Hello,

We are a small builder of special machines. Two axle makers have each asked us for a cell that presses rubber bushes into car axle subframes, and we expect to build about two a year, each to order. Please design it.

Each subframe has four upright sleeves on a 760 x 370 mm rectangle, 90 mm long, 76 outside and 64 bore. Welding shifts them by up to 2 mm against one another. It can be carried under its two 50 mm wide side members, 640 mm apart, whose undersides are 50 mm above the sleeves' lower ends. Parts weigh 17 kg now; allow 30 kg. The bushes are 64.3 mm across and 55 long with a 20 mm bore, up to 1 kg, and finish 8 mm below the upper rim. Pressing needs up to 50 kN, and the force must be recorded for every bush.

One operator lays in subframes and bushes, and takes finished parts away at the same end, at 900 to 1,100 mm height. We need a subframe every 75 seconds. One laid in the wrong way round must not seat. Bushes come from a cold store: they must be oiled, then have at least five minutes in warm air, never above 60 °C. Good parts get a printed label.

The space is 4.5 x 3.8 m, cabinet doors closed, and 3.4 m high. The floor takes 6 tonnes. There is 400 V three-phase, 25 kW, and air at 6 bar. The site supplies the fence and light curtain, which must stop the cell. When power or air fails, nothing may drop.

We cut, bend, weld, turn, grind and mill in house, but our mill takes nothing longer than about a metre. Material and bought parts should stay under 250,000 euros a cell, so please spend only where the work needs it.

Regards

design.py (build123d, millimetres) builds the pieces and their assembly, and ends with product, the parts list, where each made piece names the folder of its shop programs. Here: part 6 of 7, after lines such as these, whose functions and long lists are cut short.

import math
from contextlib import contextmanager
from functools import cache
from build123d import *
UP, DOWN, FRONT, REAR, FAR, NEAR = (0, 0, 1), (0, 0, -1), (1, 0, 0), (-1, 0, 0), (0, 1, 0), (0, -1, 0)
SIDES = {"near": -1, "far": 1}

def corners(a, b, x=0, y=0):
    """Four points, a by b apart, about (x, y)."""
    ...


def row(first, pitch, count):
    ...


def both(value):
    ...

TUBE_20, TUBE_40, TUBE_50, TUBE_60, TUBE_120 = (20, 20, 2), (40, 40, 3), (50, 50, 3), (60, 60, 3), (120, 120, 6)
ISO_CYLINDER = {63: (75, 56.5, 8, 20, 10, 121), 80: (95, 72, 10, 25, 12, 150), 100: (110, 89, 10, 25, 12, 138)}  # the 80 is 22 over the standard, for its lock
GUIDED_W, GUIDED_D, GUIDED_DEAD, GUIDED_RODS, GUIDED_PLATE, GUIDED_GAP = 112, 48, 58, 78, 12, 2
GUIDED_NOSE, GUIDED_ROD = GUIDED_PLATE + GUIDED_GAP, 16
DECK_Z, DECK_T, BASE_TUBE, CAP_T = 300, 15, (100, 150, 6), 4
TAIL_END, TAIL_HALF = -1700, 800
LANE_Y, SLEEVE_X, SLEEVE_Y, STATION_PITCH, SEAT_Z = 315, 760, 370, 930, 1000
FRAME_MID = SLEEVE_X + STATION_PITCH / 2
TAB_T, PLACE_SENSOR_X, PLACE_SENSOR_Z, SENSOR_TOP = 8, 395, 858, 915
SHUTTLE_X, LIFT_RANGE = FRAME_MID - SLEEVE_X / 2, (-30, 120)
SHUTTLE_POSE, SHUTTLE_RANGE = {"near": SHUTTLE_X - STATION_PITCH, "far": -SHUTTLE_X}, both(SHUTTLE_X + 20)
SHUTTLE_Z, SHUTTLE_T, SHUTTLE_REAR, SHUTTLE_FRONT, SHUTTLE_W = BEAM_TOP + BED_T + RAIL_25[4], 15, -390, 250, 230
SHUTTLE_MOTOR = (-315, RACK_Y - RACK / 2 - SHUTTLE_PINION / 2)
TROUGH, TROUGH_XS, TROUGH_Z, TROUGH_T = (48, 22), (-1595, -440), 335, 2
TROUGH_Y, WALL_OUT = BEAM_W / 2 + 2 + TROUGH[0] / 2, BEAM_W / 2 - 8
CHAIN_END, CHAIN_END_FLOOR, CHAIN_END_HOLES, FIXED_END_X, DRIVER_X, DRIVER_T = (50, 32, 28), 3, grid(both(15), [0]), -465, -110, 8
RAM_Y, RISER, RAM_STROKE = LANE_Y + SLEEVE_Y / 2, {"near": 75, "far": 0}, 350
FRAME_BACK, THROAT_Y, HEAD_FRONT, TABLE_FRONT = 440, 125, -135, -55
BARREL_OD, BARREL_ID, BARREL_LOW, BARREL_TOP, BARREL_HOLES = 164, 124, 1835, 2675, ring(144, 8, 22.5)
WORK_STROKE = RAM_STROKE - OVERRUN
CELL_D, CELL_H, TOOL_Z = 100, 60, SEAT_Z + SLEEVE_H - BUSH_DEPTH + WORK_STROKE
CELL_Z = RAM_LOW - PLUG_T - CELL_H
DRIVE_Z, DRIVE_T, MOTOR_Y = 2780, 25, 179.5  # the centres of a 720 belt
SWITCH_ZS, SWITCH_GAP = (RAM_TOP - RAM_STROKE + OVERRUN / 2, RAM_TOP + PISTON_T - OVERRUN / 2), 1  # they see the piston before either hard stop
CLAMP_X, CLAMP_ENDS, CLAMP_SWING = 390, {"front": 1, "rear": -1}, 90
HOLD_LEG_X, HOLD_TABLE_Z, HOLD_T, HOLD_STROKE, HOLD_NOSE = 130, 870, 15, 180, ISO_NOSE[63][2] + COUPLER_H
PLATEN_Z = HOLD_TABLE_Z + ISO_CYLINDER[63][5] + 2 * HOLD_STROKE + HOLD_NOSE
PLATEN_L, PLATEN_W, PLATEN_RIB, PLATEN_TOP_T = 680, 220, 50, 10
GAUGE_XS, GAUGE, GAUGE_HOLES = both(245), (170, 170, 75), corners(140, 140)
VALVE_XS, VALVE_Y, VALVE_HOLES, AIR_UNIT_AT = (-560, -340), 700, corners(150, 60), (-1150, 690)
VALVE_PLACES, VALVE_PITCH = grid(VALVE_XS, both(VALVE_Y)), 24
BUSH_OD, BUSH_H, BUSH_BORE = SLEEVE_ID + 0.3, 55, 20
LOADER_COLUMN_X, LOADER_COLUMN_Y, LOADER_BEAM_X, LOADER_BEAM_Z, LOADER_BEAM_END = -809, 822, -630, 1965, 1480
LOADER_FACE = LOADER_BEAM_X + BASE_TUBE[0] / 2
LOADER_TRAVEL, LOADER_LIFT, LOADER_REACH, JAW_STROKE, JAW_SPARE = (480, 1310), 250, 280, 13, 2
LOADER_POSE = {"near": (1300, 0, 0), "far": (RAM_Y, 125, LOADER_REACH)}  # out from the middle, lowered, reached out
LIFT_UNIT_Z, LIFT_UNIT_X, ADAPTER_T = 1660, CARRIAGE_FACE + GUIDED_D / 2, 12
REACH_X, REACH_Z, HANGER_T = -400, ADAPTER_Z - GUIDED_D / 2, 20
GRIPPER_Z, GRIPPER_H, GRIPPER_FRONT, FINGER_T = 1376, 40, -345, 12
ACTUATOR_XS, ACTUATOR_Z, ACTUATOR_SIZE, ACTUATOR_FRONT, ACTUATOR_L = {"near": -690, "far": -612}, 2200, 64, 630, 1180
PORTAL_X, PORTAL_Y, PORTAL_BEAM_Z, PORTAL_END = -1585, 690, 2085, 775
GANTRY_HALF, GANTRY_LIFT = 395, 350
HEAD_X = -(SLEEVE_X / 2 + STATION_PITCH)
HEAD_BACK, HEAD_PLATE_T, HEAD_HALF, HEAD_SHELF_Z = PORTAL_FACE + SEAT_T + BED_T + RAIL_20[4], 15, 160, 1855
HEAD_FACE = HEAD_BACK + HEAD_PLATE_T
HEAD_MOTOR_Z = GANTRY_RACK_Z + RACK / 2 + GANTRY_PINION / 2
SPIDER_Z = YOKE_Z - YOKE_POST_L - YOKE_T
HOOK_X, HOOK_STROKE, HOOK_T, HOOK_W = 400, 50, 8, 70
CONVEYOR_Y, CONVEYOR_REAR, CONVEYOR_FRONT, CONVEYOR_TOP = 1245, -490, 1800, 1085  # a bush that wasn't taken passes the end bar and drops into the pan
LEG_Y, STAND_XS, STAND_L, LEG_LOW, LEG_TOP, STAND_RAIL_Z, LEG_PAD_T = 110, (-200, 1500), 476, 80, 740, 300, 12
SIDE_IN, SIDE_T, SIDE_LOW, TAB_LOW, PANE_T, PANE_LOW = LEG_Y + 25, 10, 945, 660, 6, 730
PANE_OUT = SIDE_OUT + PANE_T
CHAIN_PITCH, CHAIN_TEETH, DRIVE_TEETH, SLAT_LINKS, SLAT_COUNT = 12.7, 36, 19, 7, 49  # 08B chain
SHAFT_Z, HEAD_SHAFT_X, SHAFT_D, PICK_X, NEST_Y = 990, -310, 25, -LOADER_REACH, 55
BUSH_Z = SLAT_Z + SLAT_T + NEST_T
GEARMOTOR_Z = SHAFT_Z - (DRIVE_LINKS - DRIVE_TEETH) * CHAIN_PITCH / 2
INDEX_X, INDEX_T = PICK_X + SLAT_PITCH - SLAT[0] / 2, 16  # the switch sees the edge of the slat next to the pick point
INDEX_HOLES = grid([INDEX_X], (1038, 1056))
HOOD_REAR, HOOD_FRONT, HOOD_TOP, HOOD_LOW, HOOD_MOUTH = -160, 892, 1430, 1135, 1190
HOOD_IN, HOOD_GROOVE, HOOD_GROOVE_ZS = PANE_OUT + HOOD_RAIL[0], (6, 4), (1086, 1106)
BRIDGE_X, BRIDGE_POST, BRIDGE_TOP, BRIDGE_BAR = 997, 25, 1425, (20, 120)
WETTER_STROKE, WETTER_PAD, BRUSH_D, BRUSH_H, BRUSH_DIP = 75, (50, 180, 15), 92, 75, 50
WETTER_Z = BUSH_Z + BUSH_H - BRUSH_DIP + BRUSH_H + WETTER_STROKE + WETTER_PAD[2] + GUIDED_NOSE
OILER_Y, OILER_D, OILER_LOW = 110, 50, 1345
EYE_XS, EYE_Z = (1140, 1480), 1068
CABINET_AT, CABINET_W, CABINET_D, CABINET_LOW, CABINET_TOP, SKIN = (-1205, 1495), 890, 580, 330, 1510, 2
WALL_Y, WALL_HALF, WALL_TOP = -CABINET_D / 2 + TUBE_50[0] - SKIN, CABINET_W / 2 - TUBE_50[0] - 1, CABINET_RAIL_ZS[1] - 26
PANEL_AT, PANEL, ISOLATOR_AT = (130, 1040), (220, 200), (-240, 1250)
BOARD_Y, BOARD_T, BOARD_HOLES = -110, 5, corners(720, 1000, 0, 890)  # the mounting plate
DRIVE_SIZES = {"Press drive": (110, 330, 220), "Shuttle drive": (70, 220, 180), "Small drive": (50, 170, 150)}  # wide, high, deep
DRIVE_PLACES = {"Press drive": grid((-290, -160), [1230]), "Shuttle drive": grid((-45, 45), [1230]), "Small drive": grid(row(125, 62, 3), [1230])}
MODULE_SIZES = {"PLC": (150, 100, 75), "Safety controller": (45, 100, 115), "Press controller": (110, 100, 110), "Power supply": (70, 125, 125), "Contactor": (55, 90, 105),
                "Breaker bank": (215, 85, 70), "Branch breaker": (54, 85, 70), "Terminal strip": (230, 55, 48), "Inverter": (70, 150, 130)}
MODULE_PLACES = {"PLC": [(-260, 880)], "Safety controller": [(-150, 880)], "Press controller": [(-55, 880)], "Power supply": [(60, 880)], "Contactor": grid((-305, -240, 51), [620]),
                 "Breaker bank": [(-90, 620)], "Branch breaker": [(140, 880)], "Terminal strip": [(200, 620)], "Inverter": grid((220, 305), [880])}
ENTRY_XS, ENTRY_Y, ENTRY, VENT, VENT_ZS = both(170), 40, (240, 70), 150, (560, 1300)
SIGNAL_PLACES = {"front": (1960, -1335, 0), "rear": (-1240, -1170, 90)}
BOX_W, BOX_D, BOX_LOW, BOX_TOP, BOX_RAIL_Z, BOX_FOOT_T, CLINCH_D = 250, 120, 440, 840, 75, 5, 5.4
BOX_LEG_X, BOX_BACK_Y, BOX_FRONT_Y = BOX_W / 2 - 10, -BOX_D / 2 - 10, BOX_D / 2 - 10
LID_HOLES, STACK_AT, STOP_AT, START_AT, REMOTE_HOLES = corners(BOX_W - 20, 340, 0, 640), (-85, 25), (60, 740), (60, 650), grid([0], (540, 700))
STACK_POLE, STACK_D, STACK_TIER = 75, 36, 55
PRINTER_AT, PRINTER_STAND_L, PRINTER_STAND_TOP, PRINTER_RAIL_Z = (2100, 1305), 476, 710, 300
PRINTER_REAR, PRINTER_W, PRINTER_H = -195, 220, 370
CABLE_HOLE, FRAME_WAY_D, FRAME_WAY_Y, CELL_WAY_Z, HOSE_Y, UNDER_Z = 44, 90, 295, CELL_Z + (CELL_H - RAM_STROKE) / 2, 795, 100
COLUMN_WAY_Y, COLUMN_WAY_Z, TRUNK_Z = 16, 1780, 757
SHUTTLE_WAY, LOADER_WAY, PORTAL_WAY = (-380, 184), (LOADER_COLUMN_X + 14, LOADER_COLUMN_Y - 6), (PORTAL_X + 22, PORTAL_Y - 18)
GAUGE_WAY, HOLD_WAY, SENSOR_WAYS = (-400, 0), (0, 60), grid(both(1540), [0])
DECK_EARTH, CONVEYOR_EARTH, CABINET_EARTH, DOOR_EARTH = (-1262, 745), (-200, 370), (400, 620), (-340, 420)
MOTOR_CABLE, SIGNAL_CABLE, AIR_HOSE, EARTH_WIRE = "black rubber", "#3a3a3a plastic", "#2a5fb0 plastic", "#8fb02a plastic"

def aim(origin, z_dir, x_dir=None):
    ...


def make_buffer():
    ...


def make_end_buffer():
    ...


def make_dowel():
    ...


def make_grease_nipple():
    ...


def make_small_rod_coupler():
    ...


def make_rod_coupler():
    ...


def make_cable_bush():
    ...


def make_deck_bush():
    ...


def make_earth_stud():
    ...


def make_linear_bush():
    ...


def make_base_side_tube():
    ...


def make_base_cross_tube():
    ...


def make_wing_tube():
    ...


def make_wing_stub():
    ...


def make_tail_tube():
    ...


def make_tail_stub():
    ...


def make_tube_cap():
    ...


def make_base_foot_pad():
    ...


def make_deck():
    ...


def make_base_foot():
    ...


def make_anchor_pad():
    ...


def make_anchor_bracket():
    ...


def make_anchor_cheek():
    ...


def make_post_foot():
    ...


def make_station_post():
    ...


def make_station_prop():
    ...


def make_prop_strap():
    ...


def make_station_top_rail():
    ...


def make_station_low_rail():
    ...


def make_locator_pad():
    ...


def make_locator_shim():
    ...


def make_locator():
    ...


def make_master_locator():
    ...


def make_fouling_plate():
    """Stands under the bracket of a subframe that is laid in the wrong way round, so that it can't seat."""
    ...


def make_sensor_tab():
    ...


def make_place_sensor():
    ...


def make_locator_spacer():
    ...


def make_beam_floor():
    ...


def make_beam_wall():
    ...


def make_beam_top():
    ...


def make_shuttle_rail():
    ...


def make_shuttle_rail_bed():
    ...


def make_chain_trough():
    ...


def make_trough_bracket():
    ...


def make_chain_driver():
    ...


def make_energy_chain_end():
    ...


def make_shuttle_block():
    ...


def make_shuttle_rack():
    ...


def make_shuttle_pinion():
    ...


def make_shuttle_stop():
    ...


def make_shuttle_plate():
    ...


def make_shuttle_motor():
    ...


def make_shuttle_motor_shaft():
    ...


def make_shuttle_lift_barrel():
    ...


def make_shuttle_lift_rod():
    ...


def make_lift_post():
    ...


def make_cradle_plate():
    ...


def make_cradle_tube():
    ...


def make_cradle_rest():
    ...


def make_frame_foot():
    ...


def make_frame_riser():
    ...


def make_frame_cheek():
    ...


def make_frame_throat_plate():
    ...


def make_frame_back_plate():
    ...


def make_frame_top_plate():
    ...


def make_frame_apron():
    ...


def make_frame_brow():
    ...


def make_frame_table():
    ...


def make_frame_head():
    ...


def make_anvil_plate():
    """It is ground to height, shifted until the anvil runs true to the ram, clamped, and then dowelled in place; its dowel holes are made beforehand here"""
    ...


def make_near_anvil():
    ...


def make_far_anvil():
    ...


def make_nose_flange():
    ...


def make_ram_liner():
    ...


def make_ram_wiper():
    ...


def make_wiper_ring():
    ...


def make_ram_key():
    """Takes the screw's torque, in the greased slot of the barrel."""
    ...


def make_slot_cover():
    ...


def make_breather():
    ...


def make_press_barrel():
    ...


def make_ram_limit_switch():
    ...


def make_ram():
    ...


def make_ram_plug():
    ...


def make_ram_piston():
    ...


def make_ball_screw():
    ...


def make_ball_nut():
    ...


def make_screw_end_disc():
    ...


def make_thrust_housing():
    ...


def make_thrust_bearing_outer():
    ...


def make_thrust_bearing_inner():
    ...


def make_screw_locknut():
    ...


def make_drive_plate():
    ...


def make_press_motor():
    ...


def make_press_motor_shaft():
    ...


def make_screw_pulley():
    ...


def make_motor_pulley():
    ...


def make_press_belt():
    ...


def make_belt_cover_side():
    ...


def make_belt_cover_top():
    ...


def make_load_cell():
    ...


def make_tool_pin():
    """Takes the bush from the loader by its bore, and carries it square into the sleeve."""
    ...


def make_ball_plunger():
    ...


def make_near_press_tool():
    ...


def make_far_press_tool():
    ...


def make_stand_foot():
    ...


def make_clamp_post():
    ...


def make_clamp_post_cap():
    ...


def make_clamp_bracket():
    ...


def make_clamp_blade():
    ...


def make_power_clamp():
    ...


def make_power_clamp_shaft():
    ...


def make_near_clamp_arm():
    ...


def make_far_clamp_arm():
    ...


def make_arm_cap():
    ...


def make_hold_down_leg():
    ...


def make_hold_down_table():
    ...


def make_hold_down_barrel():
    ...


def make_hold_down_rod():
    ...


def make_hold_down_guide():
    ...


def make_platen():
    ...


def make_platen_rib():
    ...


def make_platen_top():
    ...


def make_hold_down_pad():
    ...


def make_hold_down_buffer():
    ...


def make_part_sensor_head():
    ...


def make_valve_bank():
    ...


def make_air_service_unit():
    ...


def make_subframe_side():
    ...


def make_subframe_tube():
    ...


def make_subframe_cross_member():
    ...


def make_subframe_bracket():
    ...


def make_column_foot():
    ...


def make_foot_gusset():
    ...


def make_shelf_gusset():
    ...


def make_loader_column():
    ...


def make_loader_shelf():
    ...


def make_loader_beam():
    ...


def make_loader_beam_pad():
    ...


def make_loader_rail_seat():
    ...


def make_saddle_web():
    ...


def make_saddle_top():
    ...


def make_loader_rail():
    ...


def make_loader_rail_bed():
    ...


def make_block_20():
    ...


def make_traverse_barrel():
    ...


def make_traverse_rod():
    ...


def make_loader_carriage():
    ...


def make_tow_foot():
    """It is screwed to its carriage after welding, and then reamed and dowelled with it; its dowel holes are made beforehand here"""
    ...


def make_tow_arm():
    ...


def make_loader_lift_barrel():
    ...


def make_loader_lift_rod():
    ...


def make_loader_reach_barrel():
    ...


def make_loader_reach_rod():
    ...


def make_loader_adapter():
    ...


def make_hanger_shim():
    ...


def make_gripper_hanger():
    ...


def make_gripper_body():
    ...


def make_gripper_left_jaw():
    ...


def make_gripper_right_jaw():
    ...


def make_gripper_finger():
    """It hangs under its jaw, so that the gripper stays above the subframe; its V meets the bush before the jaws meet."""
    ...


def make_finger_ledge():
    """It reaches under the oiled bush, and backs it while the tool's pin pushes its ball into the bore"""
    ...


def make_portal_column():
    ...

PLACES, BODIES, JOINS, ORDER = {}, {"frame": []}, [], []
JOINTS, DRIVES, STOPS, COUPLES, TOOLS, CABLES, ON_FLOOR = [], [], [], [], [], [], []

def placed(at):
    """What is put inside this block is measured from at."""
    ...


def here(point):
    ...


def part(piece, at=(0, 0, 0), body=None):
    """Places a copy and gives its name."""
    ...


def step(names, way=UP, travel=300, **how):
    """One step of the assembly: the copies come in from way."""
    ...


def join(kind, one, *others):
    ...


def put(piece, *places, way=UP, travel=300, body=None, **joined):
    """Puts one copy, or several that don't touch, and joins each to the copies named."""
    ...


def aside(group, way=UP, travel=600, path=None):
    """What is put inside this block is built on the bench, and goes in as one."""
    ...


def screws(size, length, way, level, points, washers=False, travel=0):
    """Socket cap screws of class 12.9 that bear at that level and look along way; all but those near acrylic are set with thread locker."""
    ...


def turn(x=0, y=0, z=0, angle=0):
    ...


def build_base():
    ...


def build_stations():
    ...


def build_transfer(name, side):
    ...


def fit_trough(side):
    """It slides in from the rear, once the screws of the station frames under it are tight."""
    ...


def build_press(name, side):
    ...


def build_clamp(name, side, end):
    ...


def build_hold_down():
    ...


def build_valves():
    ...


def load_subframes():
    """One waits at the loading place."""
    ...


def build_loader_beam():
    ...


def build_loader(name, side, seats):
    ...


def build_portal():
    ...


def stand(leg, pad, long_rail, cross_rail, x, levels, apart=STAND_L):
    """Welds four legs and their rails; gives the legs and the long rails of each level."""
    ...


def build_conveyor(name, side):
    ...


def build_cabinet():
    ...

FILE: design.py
def build_signal_box(name, x, y, angle):
    with placed(turn(x, y, 0, angle)), aside(f"{name} signal box", travel=1300):
        feet = put("Box foot", *[(u, 0, 0) for u in both(BOX_LEG_X)])
        backs, fronts = ([put(leg, (u, v, 0), weld=foot) for u, foot in zip(both(BOX_LEG_X), feet)] for leg, v in (("Box long leg", BOX_BACK_Y), ("Box short leg", BOX_FRONT_Y)))
        ON_FLOOR.extend(feet)
        for z in (BOX_RAIL_Z, BOX_LOW - 10):
            put("Box long rail", (0, BOX_BACK_Y, z), way=NEAR, weld=backs)
            put("Box long rail", (0, BOX_FRONT_Y, z), way=FAR, weld=fronts)
            for u, legs in zip(both(BOX_LEG_X), zip(backs, fronts)):
                put("Box cross rail", (u, 0, z), way=(math.copysign(1, u), 0, 0), weld=legs)
        floor = put("Box floor", (0, 0, BOX_LOW), way=FAR, weld=fronts)
        shell = put("Box shell", way=FAR, weld=[floor, *backs])
        for level, points in ((BOX_D / 2 - SKIN, LID_HOLES), (-BOX_D / 2, REMOTE_HOLES)):
            put("Clinch nut", *[aim((u, level, z), NEAR) for u, z in points], way=NEAR, travel=10, press=shell)
        put("Box roof", (0, 0, BOX_TOP), weld=shell)
        put("Box gland", (0, 0, BOX_LOW), way=DOWN, travel=60)
        put("Gland nut", (0, 0, BOX_LOW + SKIN), travel=30)
        put("Remote module", (0, SKIN - BOX_D / 2, 0), way=FAR)
        screws(4, 12, FAR, SKIN - BOX_D / 2 + 6, REMOTE_HOLES)
        pole = part("Stack pole", (*STACK_AT, BOX_TOP))
        step([pole, *[part(f"{colour} tier", (*STACK_AT, BOX_TOP + STACK_POLE + k * STACK_TIER)) for k, colour in enumerate(("Buzzer", "Green", "Yellow", "Red"))]], travel=60)
        put("Panel nut", aim((*STACK_AT, BOX_TOP - SKIN), DOWN), way=DOWN, travel=40)
        with aside(f"{name} box lid", FAR, 100):
            put("Box lid", (0, BOX_D / 2, 0), way=FAR)
            for piece, (u, z) in (("Stop button", STOP_AT), ("Start button", START_AT)):
                put(piece, aim((u, BOX_D / 2 + SKIN, z), FAR), way=FAR, travel=80)
                put("Panel nut", aim((u, BOX_D / 2, z), NEAR), way=NEAR, travel=60)
        screws(4, 8, FAR, BOX_D / 2 + SKIN, LID_HOLES)


def build_printer():
    with placed(turn(*PRINTER_AT, 0, 90)):
        with aside("printer stand", travel=900):
            legs, _ = stand("Printer leg", "Printer leg pad", "Printer long rail", "Printer short rail", 0, (PRINTER_RAIL_Z, PRINTER_STAND_TOP - 28), PRINTER_STAND_L)
            table = put("Printer table", (0, 0, PRINTER_STAND_TOP), weld=legs)
            ON_FLOOR.extend(put("Leg foot", *[(u, v, 0) for u, v in corners(PRINTER_STAND_L, 2 * LEG_Y)], way=DOWN, travel=80))
        printer = [part(f"Printer {piece}", (0, 0, PRINTER_STAND_TOP)) for piece in ("case", "window", "front", "display")]
        step(printer)
        join("rests", printer[0], table)


def cable(diameter, finish, *way):
    """Lays a cable through the points of way, with round corners. A body's name puts the points after it on that body;
    from one body to the next the cable hangs in a free loop."""
    runs = [("frame", [])]
    for item in way:
        runs.append((item, [])) if isinstance(item, str) else runs[-1][1].append(Vector(here(item)))
    through = []
    for body, points in runs:
        heads = [(b - a).normalized() for a, b in zip(points, points[1:])]
        marks = list(zip(points[:1], heads))
        for point, before, after in zip(points[1:], heads, heads[1:]):
            back = 3.2 * diameter * math.tan(math.radians(before.get_angle(after) / 2))
            marks += [(point - before * back, before), (point + after * back, after)] * (back > 0.5)
        marks += zip(points[-1:], heads[-1:])
        through += [[body, [round(v, 1) for v in at], [round(v, 3) for v in head]] for at, head in marks]
    CABLES.append({"d": diameter, "finish": finish, "through": through})


def in_cabinet(x, y, z):
    return (CABINET_AT[0] + x, CABINET_AT[1] + y, z)


def terminal(name, copy=0, across=0, up=0, out=0):
    """A point on the front of a drive or module, or so far out from it."""
    x, z = {**DRIVE_PLACES, **MODULE_PLACES}[name][copy]
    return in_cabinet(x + across, BOARD_Y + BOARD_T + {**DRIVE_SIZES, **MODULE_SIZES}[name][2] + out, z + up)


POWER_SLOTS, SIGNAL_SLOTS = (iter(row(x - 102, pitch, 20)) for x, pitch in zip(ENTRY_XS, (15.5, 11)))


def feed(diameter, source, y, *way, finish=None):
    """A cable from a terminal, out through the cabinet's floor and along the ground to y."""
    power = diameter >= 10
    x, start = in_cabinet(next(POWER_SLOTS if power else SIGNAL_SLOTS), 0, 0)[0], terminal(*source)
    entry, ground = CABINET_AT[1] + ENTRY_Y + 8, diameter / 2
    front = max(start[1] + 5 * diameter, entry + 20)
    cable(diameter, finish or (MOTOR_CABLE if power else SIGNAL_CABLE), start, (start[0], front, start[2]), (x, entry, CABINET_LOW + 70), (x, entry, ground), (x, y, ground),
          (way[0][0], y, ground), *way)


def from_valve(side, bank, valve, diameter, *way, finish=AIR_HOSE):
    """From a valve bank, down through the deck and along under the base."""
    x, z = VALVE_XS[bank] + valve * VALVE_PITCH, DECK_Z + 55
    cable(diameter, finish, (x, side * (VALVE_Y + 55), z), (x, side * (HOSE_Y + 5), z), (x, side * (HOSE_Y + 5), UNDER_Z), (*way[0][:2], UNDER_Z), *way)


def wire_press(name, side, copy):
    rise, socket, ram = RISER[name], side * (RAM_Y + MOTOR_Y + 95), side * RAM_Y
    y, z = side * (RAM_Y + FRAME_WAY_Y + 32), DRIVE_Z - 540 + rise
    feed(14, ("Press drive", copy, 0, -120), y, (0, y, z), (0, socket, z))
    y, z = side * (RAM_Y + FRAME_WAY_Y - 25), CELL_Z + CELL_H / 2 + rise
    feed(6, ("Press controller", 0, 25 * side), y, (0, y, CELL_WAY_Z + rise), (0, side * (RAM_Y + THROAT_Y - 5), CELL_WAY_Z + rise),
         f"{name} ram", (0, ram + side * (CELL_D / 2 + 12), z), (0, ram + side * CELL_D / 2, z))
    for k, level in enumerate(SWITCH_ZS):
        x, y, over, plug = BARREL_OD / 2 + 45 + 8 * k, side * (RAM_Y + FRAME_WAY_Y + 8 * k), SWITCH_ZS[0] + rise, (BARREL_OD / 2 + 24, ram, level + rise)
        feed(5, ("Terminal strip", 0, -100 + 20 * copy + 10 * k), y, (25, y, over), (x, y, over), *[(x, y, level + rise)] * k, (x, ram, level + rise), plug)
    for end, hand in CLAMP_ENDS.items():
        port = (hand * CLAMP_X, side * (RAM_Y + 165), 745)
        from_valve(side, 1, -1, 8, port) if end == "front" else cable(8, AIR_HOSE, (*port[:2], DECK_Z + 75), port)


def wire_shuttle(name, side, copy):
    (x, way), y, middle, body = SHUTTLE_WAY, side * (LANE_Y - TROUGH_Y), SHUTTLE_POSE[name], f"{name} shuttle"
    low, high = (z + CHAIN_END_FLOOR + 12.5 for z in (TROUGH_Z + TROUGH_T, SHUTTLE_Z + SHUTTLE_T + DRIVER_T))
    fixed, driver = FIXED_END_X - CHAIN_END[0] / 2, middle + DRIVER_X - CHAIN_END[0] / 2
    sx, sy, sz = middle + SHUTTLE_MOTOR[0] - 75, side * LANE_Y + SHUTTLE_MOTOR[1], SHUTTLE_Z + SHUTTLE_T + 230

    def in_chain(v):
        return (fixed, v, low), (fixed - 60, v, low), body, (driver - 60, v, high), (driver, v, high)

    cable(24, "#1c1c1c plastic", *in_chain(y))
    v = y + 4 * side
    feed(12, ("Shuttle drive", copy, 0, -70), side * (way + 7), (x, side * (way + 7), low), (x - 55, v, low), *in_chain(v)[1:-1],
         (driver + 100, v, high), (driver + 100, v, sz), (sx - 90, v, sz), (sx - 90, sy, sz), (sx, sy, sz))
    v = y - 7 * side
    from_valve(side, 1, 0, 8, (x, side * (way - 7), low), (x - 55, v, low), *in_chain(v)[1:-1], (middle, v, high), (middle, side * (LANE_Y - 55), high))
    for k, (x, _) in enumerate(SENSOR_WAYS):
        at = math.copysign(FRAME_MID + PLACE_SENSOR_X, x), side * (LANE_Y - SLEEVE_Y / 2 + TUBE_40[0] / 2 + TAB_T + 16)
        from_valve(side, 0, -1.2 + 0.4 * k, 4, (x, 8 * side, 700), (*at, 790), (*at, SENSOR_TOP - 40), finish=SIGNAL_CABLE)


def up_column(way, x, y, side, hand, top):
    """Up inside a column, out at its back, and on up to top."""
    wx, wy, out, v = way[0], side * way[1] + 8 * hand, x - TUBE_120[0] / 2 - 75, side * y + hand * COLUMN_WAY_Y
    return (wx, wy, DECK_Z + 100), (wx, v, COLUMN_WAY_Z), (out, v, COLUMN_WAY_Z), (out, v, top)


def wire_loader(name, side, copy):
    out, down, reach = LOADER_POSE[name]
    y, top, x = side * out, ACTUATOR_Z + 90, ACTUATOR_XS[name]
    riser, end = up_column(LOADER_WAY, LOADER_COLUMN_X, LOADER_COLUMN_Y, -side, side, top), side * (ACTUATOR_FRONT - ACTUATOR_L + 22)
    feed(10, ("Small drive", copy, 0, -50), riser[0][1], *riser, (x, end, top), (x, end, ACTUATOR_Z + ACTUATOR_SIZE / 2 + 3))
    x, low, high, middle = LOADER_FACE + 18, LOADER_BEAM_Z + 95, LOADER_BEAM_Z + 185, side * sum(LOADER_TRAVEL) / 2
    riser = up_column(LOADER_WAY, LOADER_COLUMN_X, LOADER_COLUMN_Y, side, side, low)
    from_valve(side, 0, 0, 12, *riser, (x, riser[-1][1], low), (x, middle - side * 110, low), f"{name} loader traverse",
               (x, y - side * 60, high), (x, y, high), (LIFT_UNIT_X + 18, y, high), (LIFT_UNIT_X + 18, y, LIFT_UNIT_Z + LOADER_LIFT + GUIDED_DEAD))
    face, port, z = y + GUIDED_W / 2, LIFT_UNIT_Z + 100, REACH_Z - down
    bow = face + 30 + (LOADER_LIFT - down) / 2  # each hose's bow holds the stroke that is still to come
    cable(8, AIR_HOSE, f"{name} loader traverse", (LIFT_UNIT_X, face, port), (LIFT_UNIT_X, bow, port), f"{name} loader lift", (REACH_X - 50, bow, z), (REACH_X - 50, face, z))
    x, port, low = REACH_X + reach, REACH_X - 30, GRIPPER_Z + GRIPPER_H / 2 - down
    bow = port - 40 - (LOADER_REACH - reach) / 2
    cable(6, AIR_HOSE, f"{name} loader lift", (port, y, z - GUIDED_D / 2), (port, y, z - 50), (bow, y, z - 50), (bow, y, z - 75), f"{name} loader reach", (x - 15, y, low), (x, y, low))


def wire_gantry():
    y, low, high, body, face = -LANE_Y, HEAD_SHELF_Z + 25, HEAD_SHELF_Z + 100, "gantry traverse", ISO_CYLINDER[80][0] / 2

    def under_the_beam(hand, window):
        x, (*riser, out, _) = PORTAL_X - 16 + 7 * hand, up_column(PORTAL_WAY, PORTAL_X, PORTAL_Y, -1, hand, low)
        return *riser, out, (out[0], 150 - PORTAL_Y, out[2] + 30), (x, 220 - PORTAL_Y, low), (x, 0, low), body, (x, y + 80, high), (x, window, high)

    x, over, plug, way = HEAD_FACE + 54, HEAD_MOTOR_Z - 75, y - 275, under_the_beam(-1, y - 70)
    feed(10, ("Small drive", 2, 0, -50), way[0][1], *way, (x, way[-1][1], high), (x, way[-1][1], over), (x, plug, over), (x, plug, HEAD_MOTOR_Z - 31))
    from_valve(-1, 0, -2, 10, *under_the_beam(1, y), (HEAD_X - face + 3, y, high))
    x, bow, z, barrel = HEAD_X + 185, HEAD_X + 300, SPIDER_Z - GUIDED_D / 2, HOOK_X - HOOK_STROKE - GUIDED_DEAD
    cable(8, AIR_HOSE, body, (HEAD_X + face, y, HEAD_SHELF_Z + 30), (bow, y, HEAD_SHELF_Z + 30), "gantry lift", (bow, y, z + 70), (x, y, z + 70), (x, y, z), (HEAD_X + barrel, y, z))
    cable(8, AIR_HOSE, "gantry lift", *[(HEAD_X + u, y + 18, z) for u in both(barrel)])


def along_conveyor(side, lane, x):
    """Up inside the rear stand, along under the slats as far as x, and down below the covers."""
    y = side * (CONVEYOR_Y - 75 + 12 * lane)
    return (STAND_XS[0] + 150, y, TRUNK_Z), (x, y, TRUNK_Z), (x, y, PANE_LOW - 50)


def wire_conveyor(name, side, copy):
    y, low = side * CONVEYOR_Y, PANE_LOW - 50
    back, box = y + HOOD_IN + 22, (HEAD_SHAFT_X + 175, side * (CONVEYOR_Y - 25))
    feed(10, ("Inverter", copy, 0, -40), side * VALVE_Y, (*box, 5), (*box, GEARMOTOR_Z - 40))
    way, z = along_conveyor(side, 0, 760), HOOD_TOP + 115
    feed(10, ("Contactor", 2, 12 * side, -15), side * (VALVE_Y - 20), (*way[0][:2], 5), *way, (760, back, low), (760, back, z), (760, y, z), (700, y, z))
    x, z = BRIDGE_X + BRIDGE_POST / 2 + BRIDGE_BAR[0] + GUIDED_D / 2, WETTER_Z + 100
    port = x + 15
    from_valve(side, 1, 1, 6, *along_conveyor(side, 1, port), (port, back, low), (port, back, z), (port, y + GUIDED_W / 2, z))
    gap, inside = y - side * (SIDE_IN + SIDE_T / 2), y - side * (SIDE_IN - INDEX_T / 2)
    from_valve(side, 1, 2.5, 4, (INDEX_X, gap, SIDE_LOW - 22), (INDEX_X, inside, SIDE_LOW - 2), (INDEX_X, inside, INDEX_HOLES[0][1] - 10), finish=SIGNAL_CABLE)
    rear, cup = BRIDGE_X + BRIDGE_POST / 2 - OILER_D / 2 - 3, WETTER_Z - GUIDED_NOSE - WETTER_PAD[2] - 18
    bow = rear - 20 - WETTER_STROKE / 2
    for v in both(NEST_Y):
        cable(4, AIR_HOSE, (rear, y + OILER_Y + v / 10, OILER_LOW), (rear, y + OILER_Y + v / 10, OILER_LOW - 15),
              f"{name} wetter", (bow, y + v, cup + 25), (bow, y + v, cup), (x - BRUSH_D / 2, y + v, cup))
    x, (u, z) = CONVEYOR_EARTH[0] + 30, CONVEYOR_EARTH
    v, inside = y + side * (SIDE_IN - 4), y + side * 60
    feed(5, ("Terminal strip", 0, 75 + 5 * side, -5), side * (VALVE_Y + 15), (x, inside, 2.5), (x, inside, z), (x, v - side * 6, z), (u + 7, v - side * 6, z), finish=EARTH_WIRE)
    for k, x in enumerate(EYE_XS):
        edge, z = PANE_OUT + 16, EYE_Z + 40
        cable(4, SIGNAL_CABLE, (x, y - edge, z), (x, y - edge, low - 20), (x, y + edge, low - 20), (x, y + edge, z))
        from_valve(side, 1, 1.7 + 0.4 * k, 4, *along_conveyor(side, 2 + k / 2, x), (x, back, low), (x, back, z + 20), (x, y + PANE_OUT + 24, z + 20), finish=SIGNAL_CABLE)


def wire_hold_down():
    x, z, end = GAUGE_WAY[0], PLATEN_Z + HOLD_T + PLATEN_RIB + PLATEN_TOP_T + 22, GAUGE[0] / 2 - 25
    feed(6, ("PLC", 0, 50), 0, (x, 0, HOLD_TABLE_Z), "hold-down", (x, 0, z - 60), (x, 0, z), (GAUGE_XS[0] - end, 0, z))
    cable(6, SIGNAL_CABLE, "hold-down", (GAUGE_XS[0] + end, 0, z), (GAUGE_XS[1] - end, 0, z))
    from_valve(-1, 1, -2, 8, (0, HOLD_WAY[1] + 12, HOLD_TABLE_Z + 25), (0, ISO_CYLINDER[63][0] / 2, HOLD_TABLE_Z + 25))


def wire_valves():
    x, y, z = *AIR_UNIT_AT, DECK_Z + 180
    cable(14, AIR_HOSE, (x - 200, TAIL_HALF + 300, 7), (x - 200, TAIL_HALF + 60, 7), (x - 200, TAIL_HALF + 60, z), (x - 200, y, z), (x - 65, y, z))
    feed(5, ("Safety controller",), TAIL_HALF + 40, (x, TAIL_HALF + 40, z + 50), (x, y + 24, z + 50))
    end, port = VALVE_XS[0] - 63, DECK_Z + 24
    cable(12, AIR_HOSE, (x + 65, y, z), (x + 130, y, z), (x + 230, y - 90, port), (end - 60, y - 90, port), (end - 60, VALVE_Y, port), (end, VALVE_Y, port))
    x = VALVE_XS[0] + 2 * VALVE_PITCH  # the supply crosses under the base, from manifold to manifold
    half = [(x, VALVE_Y + 45, port), (x, HOSE_Y + 5, port), (x, HOSE_Y + 5, UNDER_Z)]
    cable(12, AIR_HOSE, *half, *[(u, -v, z) for u, v, z in half[::-1]])
    x, y = DECK_EARTH
    feed(6, ("Terminal strip", 0, 90, -5), TAIL_HALF + 55, (x, TAIL_HALF + 55, DECK_Z + 11), (x, y + 7, DECK_Z + 11), finish=EARTH_WIRE)
    for side in both(1):
        x, y = VALVE_XS[0] + VALVE_PITCH, side * (HOSE_Y - 8)
        feed(6, ("PLC", 0, 12 * side), y, (x, y, DECK_Z + 55), (x, side * (VALVE_Y + 55), DECK_Z + 55))
        for diameter, finish, v in ((12, AIR_HOSE, -8), (6, SIGNAL_CABLE, 8)):
            cable(diameter, finish, (VALVE_XS[0] + 63, side * VALVE_Y + v, port), (VALVE_XS[1] - 63, side * VALVE_Y + v, port))


def wire_signal_box(name, x, y, angle):
    at, module = turn(x, y, 0, angle), SKIN - BOX_D / 2
    ends = [tuple((at * Pos(0, v, z)).position) for v, z in ((0, 490), (module + 25, 525), (module + 25, 552))]
    if name == "front":  # along inside the near conveyor
        way = along_conveyor(-1, 3.3, STAND_XS[1] + 190)
        feed(8, ("Safety controller", 0, 0, -25), 40 - VALVE_Y, (*way[0][:2], 4), *way[:2], (*way[1][:2], BOX_LOW - 80), (x - 160, y, BOX_LOW - 80), (x, y, BOX_LOW - 80), *ends)
    else:
        feed(8, ("Safety controller", 0, 0, 25), -TAIL_HALF - 60, (x, y + BOX_W - 50, 4), (x, y + BOX_W - 90, 12), (x, y, 12), *ends)
    with placed(at):
        for (u, z), v in ((STOP_AT, 20), (START_AT, 0)):
            cable(4, SIGNAL_CABLE, (30, module + 20, 640 + v), (u, module + 20, 640 + v), *[(u, module + 20, z)] * bool(v), (u, BOX_D / 2 + SKIN - 45, z))
        cable(4, SIGNAL_CABLE, (-30, module + 20, 660), (STACK_AT[0], module + 20, 660), (*STACK_AT, BOX_TOP - 50), (*STACK_AT, BOX_TOP - 14))


DRIVE_ROW = [(name, k) for name, places in DRIVE_PLACES.items() for k in range(len(places))] + [("Inverter", k) for k in (1, 0)]


def link(diameter, one, other, out=60):
    level = max(terminal(*one)[1], terminal(*other)[1], CABINET_AT[1] + 115) + out
    a, b = terminal(*one), terminal(*other)
    cable(diameter, MOTOR_CABLE if diameter > 5 else SIGNAL_CABLE, a, (a[0], level, a[2]), (b[0], level, b[2]), b)


def wire_cabinet():
    x = in_cabinet((next(POWER_SLOTS) + next(POWER_SLOTS)) / 2, 0, 0)[0]
    z, over, back, entry = ISOLATOR_AT[1], CABINET_TOP - 28, WALL_Y + 47, CABINET_AT[1] + ENTRY_Y - 8
    cable(26, MOTOR_CABLE, (x, CABINET_AT[1] + 400, 13), (x, entry, 13), (x, entry, CABINET_LOW + 60), in_cabinet(-370, 60, 560),
          in_cabinet(-370, 60, over), in_cabinet(-370, back, over), in_cabinet(-370, back, z), in_cabinet(ISOLATOR_AT[0] - 32, back, z))
    breakers = terminal("Breaker bank", 0, -10)
    cable(22, MOTOR_CABLE, in_cabinet(ISOLATOR_AT[0] + 32, back, z), in_cabinet(-100, back, z), in_cabinet(-100, back, over), in_cabinet(-100, 230, over), in_cabinet(-100, 230, breakers[2]), breakers)
    link(16, ("Breaker bank", 0, -60, -12), ("Contactor", 1, -15, 16))
    link(16, ("Contactor", 1, 18, -16), ("Contactor", 0, -18, 16), 20)
    link(16, ("Contactor", 0, 0, -16), ("Press drive", 0, -30, 60))
    drives = list(DRIVE_ROW)
    drives.insert(2, ("Branch breaker", 0))
    taps = [(*drive, 0, 10 if n == 2 else 30 - 60 * (n % 2)) for n, drive in enumerate(drives)]
    for n, (one, other) in enumerate(zip(taps, taps[1:])):
        link(16 if n < 2 else 12, one, other)
    link(12, ("Breaker bank", 0, -30), ("Contactor", 2, 0, 15), 10)
    link(6, ("Breaker bank", 0, 30), ("Power supply", 0, 0, -30))
    link(6, ("Breaker bank", 0, 80), ("Terminal strip", 0, 45), 35)
    link(5, ("Safety controller", 0, 10), ("Contactor", 0, 15))
    for copy in (1, 2):
        link(4, ("Safety controller", 0, -10, 10 - 10 * copy), ("Contactor", copy, -15), 45)
    (x, z), hub, door = CABINET_EARTH, terminal("Terminal strip", 0, 108), CABINET_D / 2
    stud_y = BOARD_Y + 11
    cable(6, EARTH_WIRE, hub, (hub[0], hub[1] + 30, z), in_cabinet(x - 45, hub[1] + 30 - CABINET_AT[1], z), in_cabinet(x - 45, stud_y, z), in_cabinet(x - 7, stud_y, z))
    cable(5, EARTH_WIRE, in_cabinet(x, stud_y, z - 7), in_cabinet(x, stud_y, DOOR_EARTH[1] + 20), in_cabinet(x - 20, 200, DOOR_EARTH[1] + 20), in_cabinet(DOOR_EARTH[0] + 150, 200, DOOR_EARTH[1] + 20),
          "cabinet door", in_cabinet(DOOR_EARTH[0] + 50, door - 11, DOOR_EARTH[1]), in_cabinet(DOOR_EARTH[0] + 7, door - 11, DOOR_EARTH[1]))
    cable(8, EARTH_WIRE, in_cabinet(ISOLATOR_AT[0], back, ISOLATOR_AT[1] - 32), in_cabinet(ISOLATOR_AT[0], back, CABINET_LOW + 20), in_cabinet(hub[0] - CABINET_AT[0], back, CABINET_LOW + 20),
          in_cabinet(hub[0] - CABINET_AT[0], -20, CABINET_LOW + 20), in_cabinet(hub[0] - CABINET_AT[0], -20, z - 8), terminal("Terminal strip", 0, 108, -8))
    link(5, ("PLC", 0, -50, 20), ("Press drive", 0, 30, -60))
    link(5, ("Power supply", 0, 20), ("Terminal strip", 0, 100))
    controls = [(name, 0, 0, 15) for name in ("Power supply", "Press controller", "Safety controller", "PLC")]
    for one, other in zip(controls, controls[1:]):
        link(4, one, other, 30)
    x, start = PANEL_AT[0] - 35, terminal("PLC", 0, -50, -20)
    cable(6, SIGNAL_CABLE, start, (start[0], CABINET_AT[1] + 200, start[2]), in_cabinet(x, 200, over), in_cabinet(x, WALL_Y + 85, over), in_cabinet(x, WALL_Y + 85, PANEL_AT[1]), in_cabinet(x, WALL_Y + 45, PANEL_AT[1]))
    for z in VENT_ZS:
        start, fan = terminal("Power supply", 0, -20, z / 100), in_cabinet(40 - SKIN - CABINET_W / 2, 80 + VENT / 2 - 7, z)
        cable(4, SIGNAL_CABLE, start, (start[0], CABINET_AT[1] + 215, start[2]), (fan[0] + 20, CABINET_AT[1] + 215, z), (fan[0] + 20, fan[1], z), fan)
    y, z = PRINTER_AT[1] + PRINTER_REAR + 410, PRINTER_STAND_TOP + 200
    for k, source in enumerate((("Terminal strip", 0, 60), ("PLC", 0, 30, -25))):  # the printer's power, and its screened network lead
        x, back = PRINTER_AT[0] - 15 + 30 * k, y + 80 + 12 * k
        (rear, v, high), (front, *_), _ = along_conveyor(1, 3.3 + 0.7 * k, STAND_XS[1] + 190 - 12 * k)
        rear += 12 * k
        feed(6, source, VALVE_Y - 40 - 12 * k, (rear, v, 3), (rear, v, high), (front, v, high), (front, v, 600), (front, back, 600), (x, back, 600), (x, back, z), (x, y, z))


def wire_drives():
    """Two leads go from drive to drive: the fieldbus, and 24 V with both channels of safe torque off."""
    link(5, ("Safety controller", 0, 0, 35), ("Press drive", 0, 42, -80), 20)
    for n, pair in enumerate(zip(DRIVE_ROW, DRIVE_ROW[1:])):
        for across, up in ((8, 38), (17, 43)):
            link(5, *[(*drive, across, up + 10 * (n % 2)) for drive in pair], 20)


build_base()
for lane in SIDES.items():
    build_transfer(*lane)
build_stations()
for lane_side in SIDES.values():
    fit_trough(lane_side)
build_hold_down()
build_valves()
for lane in SIDES.items():
    build_press(*lane)
load_subframes()
rail_seats = build_loader_beam()
for lane in SIDES.items():
    build_loader(*lane, rail_seats[lane[0]])
for lane in SIDES.items():
    for clamp_end in CLAMP_ENDS:
        build_clamp(*lane, clamp_end)
build_portal()
for lane in SIDES.items():
    build_conveyor(*lane)
build_cabinet()
for box, place in SIGNAL_PLACES.items():
    build_signal_box(box, *place)
build_printer()

# Supplies
#   400 V, 3 phases, neutral and earth, 63 A: mains cable 5 x 16 mm2 (d 26), isolator, 4 x 16 mm2 (d 22) to the breakers
#   (32 A drives, 16 A blowers, 6 A power supply, 6 A printer).
#   400 V drive bus, 32 A, 4 x 6 mm2 (d 16), behind two contactors in series; all motors together are 15.8 kW, which draws 27 A.
#   The drives under 5 kW and the inverters lie behind a 16 A branch breaker, on 4 x 2.5 mm2 (d 12); the same cable runs from the blowers' own breaker to their contactor.
#   230 V, 6 A, from one phase and neutral: the printer alone.
#   24 V, 20 A, from the power supply's fused outputs: PLC, safety and press controllers, panel, fans, brakes, valves, sensors and stack lights.
#   Earth: 16 mm2 from the mains cable to the terminal strip and the mounting plate, and on to a stud on cabinet, door, deck and each conveyor.
#   Air, 6 bar, from the service unit to four valve banks.
# What feeds what; a hybrid cable holds a motor's power, earth, brake and encoder
#   2 press motors: press drives, 45 A peak; hybrid cable 4 mm2, up inside the C-frame.
#   2 load cells: press controller; screened lead through the throat plate. 4 ram switches: terminal strip, PLC inputs.
#   2 shuttle motors: shuttle drives, 15 A peak; hybrid cable 1.5 mm2, in an energy chain beside the beam.
#   2 loader motors and the gantry motor: small drives, 9 A peak; hybrid cable 1.5 mm2, up inside a column.
#   2 conveyor motors: inverters; 4 x 1.5 mm2. Each step ends at 10 mm/s, on the index switch's edge. 2 blowers: third contactor; 5 x 1.5 mm2.
#   Cylinders: a valve each, by twin hoses, with the leads of their reed switches.
#   4 light barriers, 2 index switches and 4 place sensors: valve banks' inputs. No subframe goes to an end place that is seen to be full.
#   2 part sensors, valve banks, drives and touch panel: PLC, by fieldbus. 2 fans: power supply.
#   Label printer: the PLC's network switch, by a screened lead.
#   7 drives and 2 inverters: 24 V and two channels of safe torque off, from the safety controller.
#   2 stop buttons: two channels to the safety controller, which ramps the drives down, sets the brakes, takes the torque off,
#   opens all three contactors and dumps the air; locks, check valves and the grippers' springs keep every load.
#   2 start buttons and 2 stack lights: the remote module in their box.
#   The cell has no fence of its own: the site's fence and light curtain go on the safety controller's free inputs, and nothing moves while they are open.
wire_cabinet()
for lane_number, lane in enumerate(SIDES.items()):
    for wire in (wire_press, wire_shuttle, wire_loader, wire_conveyor):
        wire(*lane, lane_number)
wire_gantry()
wire_hold_down()
wire_valves()
for box, place in SIGNAL_PLACES.items():
    wire_signal_box(box, *place)
wire_drives()


def clamps(lane, angle):
    return {f"{lane} {end} clamp": angle for end in CLAMP_ENDS}


INDEX, FAR_DOWN, TO_PRESS = 360 * SLAT_LINKS / CHAIN_TEETH, LOADER_POSE["far"][1], RAM_Y - LOADER_POSE["near"][0]

HAND_OVER = TOOL_Z - (BUSH_Z + LOADER_LIFT + BUSH_H - 6)  # the tool's rim meets the shell of the bush that the loader holds
SHOW = [
    {"move": {"hold-down": HOLD_STROKE, "near ram": WORK_STROKE, "near loader grip": JAW_STROKE, "far loader lift": -FAR_DOWN, "far loader grip": JAW_SPARE,
              "gantry traverse": 2 * LANE_Y, "near wetter": WETTER_STROKE, "far wetter": WETTER_STROKE}, "seconds": 1},
    {"move": {"hold-down": 0, "near ram": 0, "far ram": HAND_OVER, "near loader lift": LOADER_LIFT, "far shuttle lift": LIFT_RANGE[0],
              "near wetter": 0, "far wetter": 0, **clamps("near", CLAMP_SWING)}, "seconds": 0.8},
    {"move": {"near shuttle lift": LIFT_RANGE[1], "near loader grip": JAW_SPARE, "far loader grip": JAW_STROKE, "far conveyor": INDEX, **clamps("far", CLAMP_SWING)}, "seconds": 0.5},
    {"move": {"near shuttle": -SLEEVE_X, "far shuttle": 2 * SHUTTLE_X, "near loader lift": 0, "far loader reach": -LOADER_REACH, "gantry lift": GANTRY_LIFT}, "seconds": 1.4},
    {"move": {"near shuttle lift": 0, "far shuttle lift": 0, "near loader traverse": TO_PRESS, "near conveyor": INDEX, "far loader traverse": -TO_PRESS, "far ram": WORK_STROKE,
              "front hook": HOOK_STROKE, "rear hook": HOOK_STROKE}, "seconds": 0.8},
    {"move": {"near loader reach": LOADER_REACH, "far loader lift": LOADER_LIFT - FAR_DOWN, "far ram": 0, **clamps("near", 0)}, "seconds": 0.6},
    {"move": {"near ram": HAND_OVER, "hold-down": HOLD_STROKE}, "seconds": 0.3},
    {"move": {"near loader grip": JAW_STROKE}, "seconds": 0.2},
    {"move": {"near loader reach": 0}, "seconds": 0.4},
    {"move": {"near ram": WORK_STROKE}, "seconds": 0.6},
]


if __name__ == "__main__":
    assembly = Compound(children=[
        *[at * make_base_side_tube() for at in PLACES["Base side tube"]],  # Base side tube
        *[at * make_base_cross_tube() for at in PLACES["Base cross tube"]],  # Base cross tube
        *[at * make_wing_stub() for at in PLACES["Wing stub"]],  # Wing stub
        *[at * make_wing_tube() for at in PLACES["Wing tube"]],  # Wing tube
        *[at * make_tail_stub() for at in PLACES["Tail stub"]],  # Tail stub
        *[at * make_tail_tube() for at in PLACES["Tail tube"]],  # Tail tube
        *[at * make_tube_cap() for at in PLACES["Tube cap"]],  # Tube cap
        *[at * make_base_foot_pad() for at in PLACES["Base foot pad"]],  # Base foot pad
        *[at * make_anchor_pad() for at in PLACES["Anchor pad"]],  # Anchor pad
        *[at * make_deck() for at in PLACES["Deck"]],  # Deck
        *[at * make_earth_stud() for at in PLACES["Earth stud"]],  # Earth stud
        *[at * make_deck_bush() for at in PLACES["Deck bush"]],  # Deck bush
        *[at * make_base_foot() for at in PLACES["Base foot"]],  # Base foot
        *[at * make_anchor_bracket() for at in PLACES["Anchor bracket"]],  # Anchor bracket
        *[at * make_anchor_cheek() for at in PLACES["Anchor cheek"]],  # Anchor cheek
        *[at * make_beam_floor() for at in PLACES["Beam floor"]],  # Beam floor
        *[at * make_beam_wall() for at in PLACES["Beam wall"]],  # Beam wall
        *[at * make_beam_top() for at in PLACES["Beam top"]],  # Beam top
        *[at * make_trough_bracket() for at in PLACES["Trough bracket"]],  # Trough bracket
        *[at * make_shuttle_rail_bed() for at in PLACES["Shuttle rail bed"]],  # Shuttle rail bed
        *[at * make_shuttle_block() for at in PLACES["Shuttle block"]],  # Shuttle block
        *[at * make_shuttle_rail() for at in PLACES["Shuttle rail"]],  # Shuttle rail
        *[at * make_shuttle_rack() for at in PLACES["Shuttle rack"]],  # Shuttle rack
        *[at * make_shuttle_stop() for at in PLACES["Shuttle stop"]],  # Shuttle stop
        *[at * make_end_buffer() for at in PLACES["End buffer"]],  # End buffer
        *[at * make_shuttle_plate() for at in PLACES["Shuttle plate"]],  # Shuttle plate
        *[at * make_shuttle_motor() for at in PLACES["Shuttle motor"]],  # Shuttle motor
        *[at * make_shuttle_motor_shaft() for at in PLACES["Shuttle motor shaft"]],  # Shuttle motor shaft
        *[at * make_shuttle_pinion() for at in PLACES["Shuttle pinion"]],  # Shuttle pinion
        *[at * make_shuttle_lift_barrel() for at in PLACES["Shuttle lift barrel"]],  # Shuttle lift barrel
        *[at * make_shuttle_lift_rod() for at in PLACES["Shuttle lift rod"]],  # Shuttle lift rod
        *[at * make_rod_coupler() for at in PLACES["Rod coupler M12"]],  # Rod coupler M12
        *[at * make_lift_post() for at in PLACES["Lift post"]],  # Lift post
        *[at * make_chain_driver() for at in PLACES["Chain driver"]],  # Chain driver
        *[at * make_energy_chain_end() for at in PLACES["Energy chain end"]],  # Energy chain end
        *[at * make_cradle_plate() for at in PLACES["Cradle plate"]],  # Cradle plate
        *[at * make_cradle_tube() for at in PLACES["Cradle tube"]],  # Cradle tube
        *[at * make_cradle_rest() for at in PLACES["Cradle rest"]],  # Cradle rest
        *[at * make_linear_bush() for at in PLACES["Linear bush"]],  # Linear bush
        *[at * make_post_foot() for at in PLACES["Post foot"]],  # Post foot
        *[at * make_station_post() for at in PLACES["Station post"]],  # Station post
        *[at * make_station_prop() for at in PLACES["Station prop"]],  # Station prop
        *[at * make_station_low_rail() for at in PLACES["Station low rail"]],  # Station low rail
        *[at * make_station_top_rail() for at in PLACES["Station top rail"]],  # Station top rail
        *[at * make_prop_strap() for at in PLACES["Prop strap"]],  # Prop strap
        *[at * make_locator_pad() for at in PLACES["Locator pad"]],  # Locator pad
        *[at * make_locator_shim() for at in PLACES["Locator shim"]],  # Locator shim
        *[at * make_locator() for at in PLACES["Locator"]],  # Locator
        *[at * make_master_locator() for at in PLACES["Master locator"]],  # Master locator
        *[at * make_locator_spacer() for at in PLACES["Locator spacer"]],  # Locator spacer
        *[at * make_sensor_tab() for at in PLACES["Sensor tab"]],  # Sensor tab
        *[at * make_place_sensor() for at in PLACES["Place sensor"]],  # Place sensor
        *[at * make_fouling_plate() for at in PLACES["Fouling plate"]],  # Fouling plate
        *[at * make_chain_trough() for at in PLACES["Chain trough"]],  # Chain trough
        *[at * make_stand_foot() for at in PLACES["Hold-down foot"]],  # Hold-down foot
        *[at * make_hold_down_leg() for at in PLACES["Hold-down leg"]],  # Hold-down leg
        *[at * make_hold_down_table() for at in PLACES["Hold-down table"]],  # Hold-down table
        *[at * make_hold_down_barrel() for at in PLACES["Hold-down barrel"]],  # Hold-down barrel
        *[at * make_hold_down_rod() for at in PLACES["Hold-down rod"]],  # Hold-down rod
        *[at * make_small_rod_coupler() for at in PLACES["Rod coupler M10"]],  # Rod coupler M10
        *[at * make_platen() for at in PLACES["Platen"]],  # Platen
        *[at * make_platen_rib() for at in PLACES["Platen rib"]],  # Platen rib
        *[at * make_platen_top() for at in PLACES["Platen top"]],  # Platen top
        *[at * make_hold_down_guide() for at in PLACES["Hold-down guide"]],  # Hold-down guide
        *[at * make_hold_down_pad() for at in PLACES["Hold-down pad"]],  # Hold-down pad
        *[at * make_hold_down_buffer() for at in PLACES["Hold-down buffer"]],  # Hold-down buffer
        *[at * make_part_sensor_head() for at in PLACES["Part sensor head"]],  # Part sensor head
        *[at * make_valve_bank() for at in PLACES["Valve bank"]],  # Valve bank
        *[at * make_air_service_unit() for at in PLACES["Air service unit"]],  # Air service unit
        *[at * make_frame_riser() for at in PLACES["Frame riser"]],  # Frame riser
        *[at * make_frame_foot() for at in PLACES["Frame foot"]],  # Frame foot
        *[at * make_frame_cheek() for at in PLACES["Frame cheek"]],  # Frame cheek
        *[at * make_frame_throat_plate() for at in PLACES["Frame throat plate"]],  # Frame throat plate
        *[at * make_frame_table() for at in PLACES["Frame table"]],  # Frame table
        *[at * make_frame_head() for at in PLACES["Frame head"]],  # Frame head
        *[at * make_frame_apron() for at in PLACES["Frame apron"]],  # Frame apron
        *[at * make_frame_brow() for at in PLACES["Frame brow"]],  # Frame brow
        *[at * make_frame_back_plate() for at in PLACES["Frame back plate"]],  # Frame back plate
        *[at * make_frame_top_plate() for at in PLACES["Frame top plate"]],  # Frame top plate
        *[at * make_cable_bush() for at in PLACES["Cable bush"]],  # Cable bush
        *[at * make_anvil_plate() for at in PLACES["Anvil plate"]],  # Anvil plate
        *[at * make_dowel() for at in PLACES["Dowel"]],  # Dowel
        *[at * make_near_anvil() for at in PLACES["Near anvil"]],  # Near anvil
        *[at * make_nose_flange() for at in PLACES["Nose flange"]],  # Nose flange
        *[at * make_ram_liner() for at in PLACES["Ram liner"]],  # Ram liner
        *[at * make_ram_wiper() for at in PLACES["Ram wiper"]],  # Ram wiper
        *[at * make_grease_nipple() for at in PLACES["Grease nipple"]],  # Grease nipple
        *[at * make_press_barrel() for at in PLACES["Press barrel"]],  # Press barrel
        *[at * make_ball_screw() for at in PLACES["Ball screw"]],  # Ball screw
        *[at * make_ball_nut() for at in PLACES["Ball nut"]],  # Ball nut
        *[at * make_ram_piston() for at in PLACES["Ram piston"]],  # Ram piston
        *[at * make_screw_end_disc() for at in PLACES["Screw end disc"]],  # Screw end disc
        *[at * make_ram() for at in PLACES["Ram"]],  # Ram
        *[at * make_ram_key() for at in PLACES["Ram key"]],  # Ram key
        *[at * make_slot_cover() for at in PLACES["Slot cover"]],  # Slot cover
        *[at * make_breather() for at in PLACES["Breather"]],  # Breather
        *[at * make_wiper_ring() for at in PLACES["Wiper ring"]],  # Wiper ring
        *[at * make_ram_plug() for at in PLACES["Ram plug"]],  # Ram plug
        *[at * make_thrust_housing() for at in PLACES["Thrust housing"]],  # Thrust housing
        *[at * make_thrust_bearing_outer() for at in PLACES["Thrust bearing outer"]],  # Thrust bearing outer
        *[at * make_thrust_bearing_inner() for at in PLACES["Thrust bearing inner"]],  # Thrust bearing inner
        *[at * make_screw_locknut() for at in PLACES["Screw locknut"]],  # Screw locknut
        *[at * make_drive_plate() for at in PLACES["Drive plate"]],  # Drive plate
        *[at * make_press_motor() for at in PLACES["Press motor"]],  # Press motor
        *[at * make_press_motor_shaft() for at in PLACES["Press motor shaft"]],  # Press motor shaft
        *[at * make_ram_limit_switch() for at in PLACES["Ram limit switch"]],  # Ram limit switch
        *[at * make_screw_pulley() for at in PLACES["Screw pulley"]],  # Screw pulley
        *[at * make_motor_pulley() for at in PLACES["Motor pulley"]],  # Motor pulley
        *[at * make_press_belt() for at in PLACES["Press belt"]],  # Press belt
        *[at * make_belt_cover_side() for at in PLACES["Belt cover side"]],  # Belt cover side
        *[at * make_belt_cover_top() for at in PLACES["Belt cover top"]],  # Belt cover top
        *[at * make_load_cell() for at in PLACES["Load cell"]],  # Load cell
        *[at * make_near_press_tool() for at in PLACES["Near press tool"]],  # Near press tool
        *[at * make_tool_pin() for at in PLACES["Tool pin"]],  # Tool pin
        *[at * make_ball_plunger() for at in PLACES["Ball plunger"]],  # Ball plunger
        *[at * make_far_anvil() for at in PLACES["Far anvil"]],  # Far anvil
        *[at * make_far_press_tool() for at in PLACES["Far press tool"]],  # Far press tool
        *[at * make_subframe_side() for at in PLACES["Subframe side"]],  # Subframe side
        *[at * make_subframe_tube() for at in PLACES["Subframe tube"]],  # Subframe tube
        *[at * make_subframe_cross_member() for at in PLACES["Subframe cross member"]],  # Subframe cross member
        *[at * make_subframe_bracket() for at in PLACES["Subframe bracket"]],  # Subframe bracket
        *[at * make_stand_foot() for at in PLACES["Clamp foot"]],  # Clamp foot
        *[at * make_clamp_post() for at in PLACES["Clamp post"]],  # Clamp post
        *[at * make_clamp_post_cap() for at in PLACES["Clamp post cap"]],  # Clamp post cap
        *[at * make_clamp_bracket() for at in PLACES["Clamp bracket"]],  # Clamp bracket
        *[at * make_clamp_blade() for at in PLACES["Clamp blade"]],  # Clamp blade
        *[at * make_power_clamp() for at in PLACES["Power clamp"]],  # Power clamp
        *[at * make_power_clamp_shaft() for at in PLACES["Power clamp shaft"]],  # Power clamp shaft
        *[at * make_near_clamp_arm() for at in PLACES["Near clamp arm"]],  # Near clamp arm
        *[at * make_buffer() for at in PLACES["Buffer"]],  # Buffer
        *[at * make_arm_cap() for at in PLACES["Arm cap"]],  # Arm cap
        *[at * make_far_clamp_arm() for at in PLACES["Far clamp arm"]],  # Far clamp arm
        *[at * make_column_foot() for at in PLACES["Column foot"]],  # Column foot
        *[at * make_loader_column() for at in PLACES["Loader column"]],  # Loader column
        *[at * make_foot_gusset() for at in PLACES["Foot gusset"]],  # Foot gusset
        *[at * make_loader_shelf() for at in PLACES["Loader shelf"]],  # Loader shelf
        *[at * make_shelf_gusset() for at in PLACES["Shelf gusset"]],  # Shelf gusset
        *[at * make_loader_beam() for at in PLACES["Loader beam"]],  # Loader beam
        *[at * make_loader_beam_pad() for at in PLACES["Loader beam pad"]],  # Loader beam pad
        *[at * make_loader_rail_seat() for at in PLACES["Loader rail seat"]],  # Loader rail seat
        *[at * make_saddle_web() for at in PLACES["Saddle web"]],  # Saddle web
        *[at * make_saddle_top() for at in PLACES["Saddle top"]],  # Saddle top
        *[at * make_loader_rail_bed() for at in PLACES["Loader rail bed"]],  # Loader rail bed
        *[at * make_block_20() for at in PLACES["Loader block"]],  # Loader block
        *[at * make_loader_rail() for at in PLACES["Loader rail"]],  # Loader rail
        *[at * make_traverse_barrel() for at in PLACES["Traverse barrel"]],  # Traverse barrel
        *[at * make_traverse_rod() for at in PLACES["Traverse rod"]],  # Traverse rod
        *[at * make_loader_carriage() for at in PLACES["Near loader carriage"]],  # Near loader carriage
        *[at * make_tow_foot() for at in PLACES["Tow foot"]],  # Tow foot
        *[at * make_tow_arm() for at in PLACES["Tow arm"]],  # Tow arm
        *[at * make_loader_lift_barrel() for at in PLACES["Near loader lift barrel"]],  # Near loader lift barrel
        *[at * make_loader_lift_rod() for at in PLACES["Near loader lift rod"]],  # Near loader lift rod
        *[at * make_loader_adapter() for at in PLACES["Near loader adapter"]],  # Near loader adapter
        *[at * make_loader_reach_barrel() for at in PLACES["Near loader reach barrel"]],  # Near loader reach barrel
        *[at * make_loader_reach_rod() for at in PLACES["Near loader reach rod"]],  # Near loader reach rod
        *[at * make_hanger_shim() for at in PLACES["Hanger shim"]],  # Hanger shim
        *[at * make_gripper_hanger() for at in PLACES["Near gripper hanger"]],  # Near gripper hanger
        *[at * make_gripper_body() for at in PLACES["Gripper body"]],  # Gripper body
        *[at * make_gripper_left_jaw() for at in PLACES["Gripper left jaw"]],  # Gripper left jaw
        *[at * make_gripper_right_jaw() for at in PLACES["Gripper right jaw"]],  # Gripper right jaw
        *[at * make_gripper_finger() for at in PLACES["Gripper finger"]],  # Gripper finger
        *[at * make_finger_ledge() for at in PLACES["Finger ledge"]],  # Finger ledge
        *[at * make_loader_carriage() for at in PLACES["Far loader carriage"]],  # Far loader carriage
        *[at * make_loader_lift_barrel() for at in PLACES["Far loader lift barrel"]],  # Far loader lift barrel
        *[at * make_loader_lift_rod() for at in PLACES["Far loader lift rod"]],  # Far loader lift rod
        *[at * make_loader_adapter() for at in PLACES["Far loader adapter"]],  # Far loader adapter
        *[at * make_loader_reach_barrel() for at in PLACES["Far loader reach barrel"]],  # Far loader reach barrel
        *[at * make_loader_reach_rod() for at in PLACES["Far loader reach rod"]],  # Far loader reach rod
        *[at * make_gripper_hanger() for at in PLACES["Far gripper hanger"]],  # Far gripper hanger
        *[at * make_portal_column() for at in PLACES["Portal column"]],  # Portal column
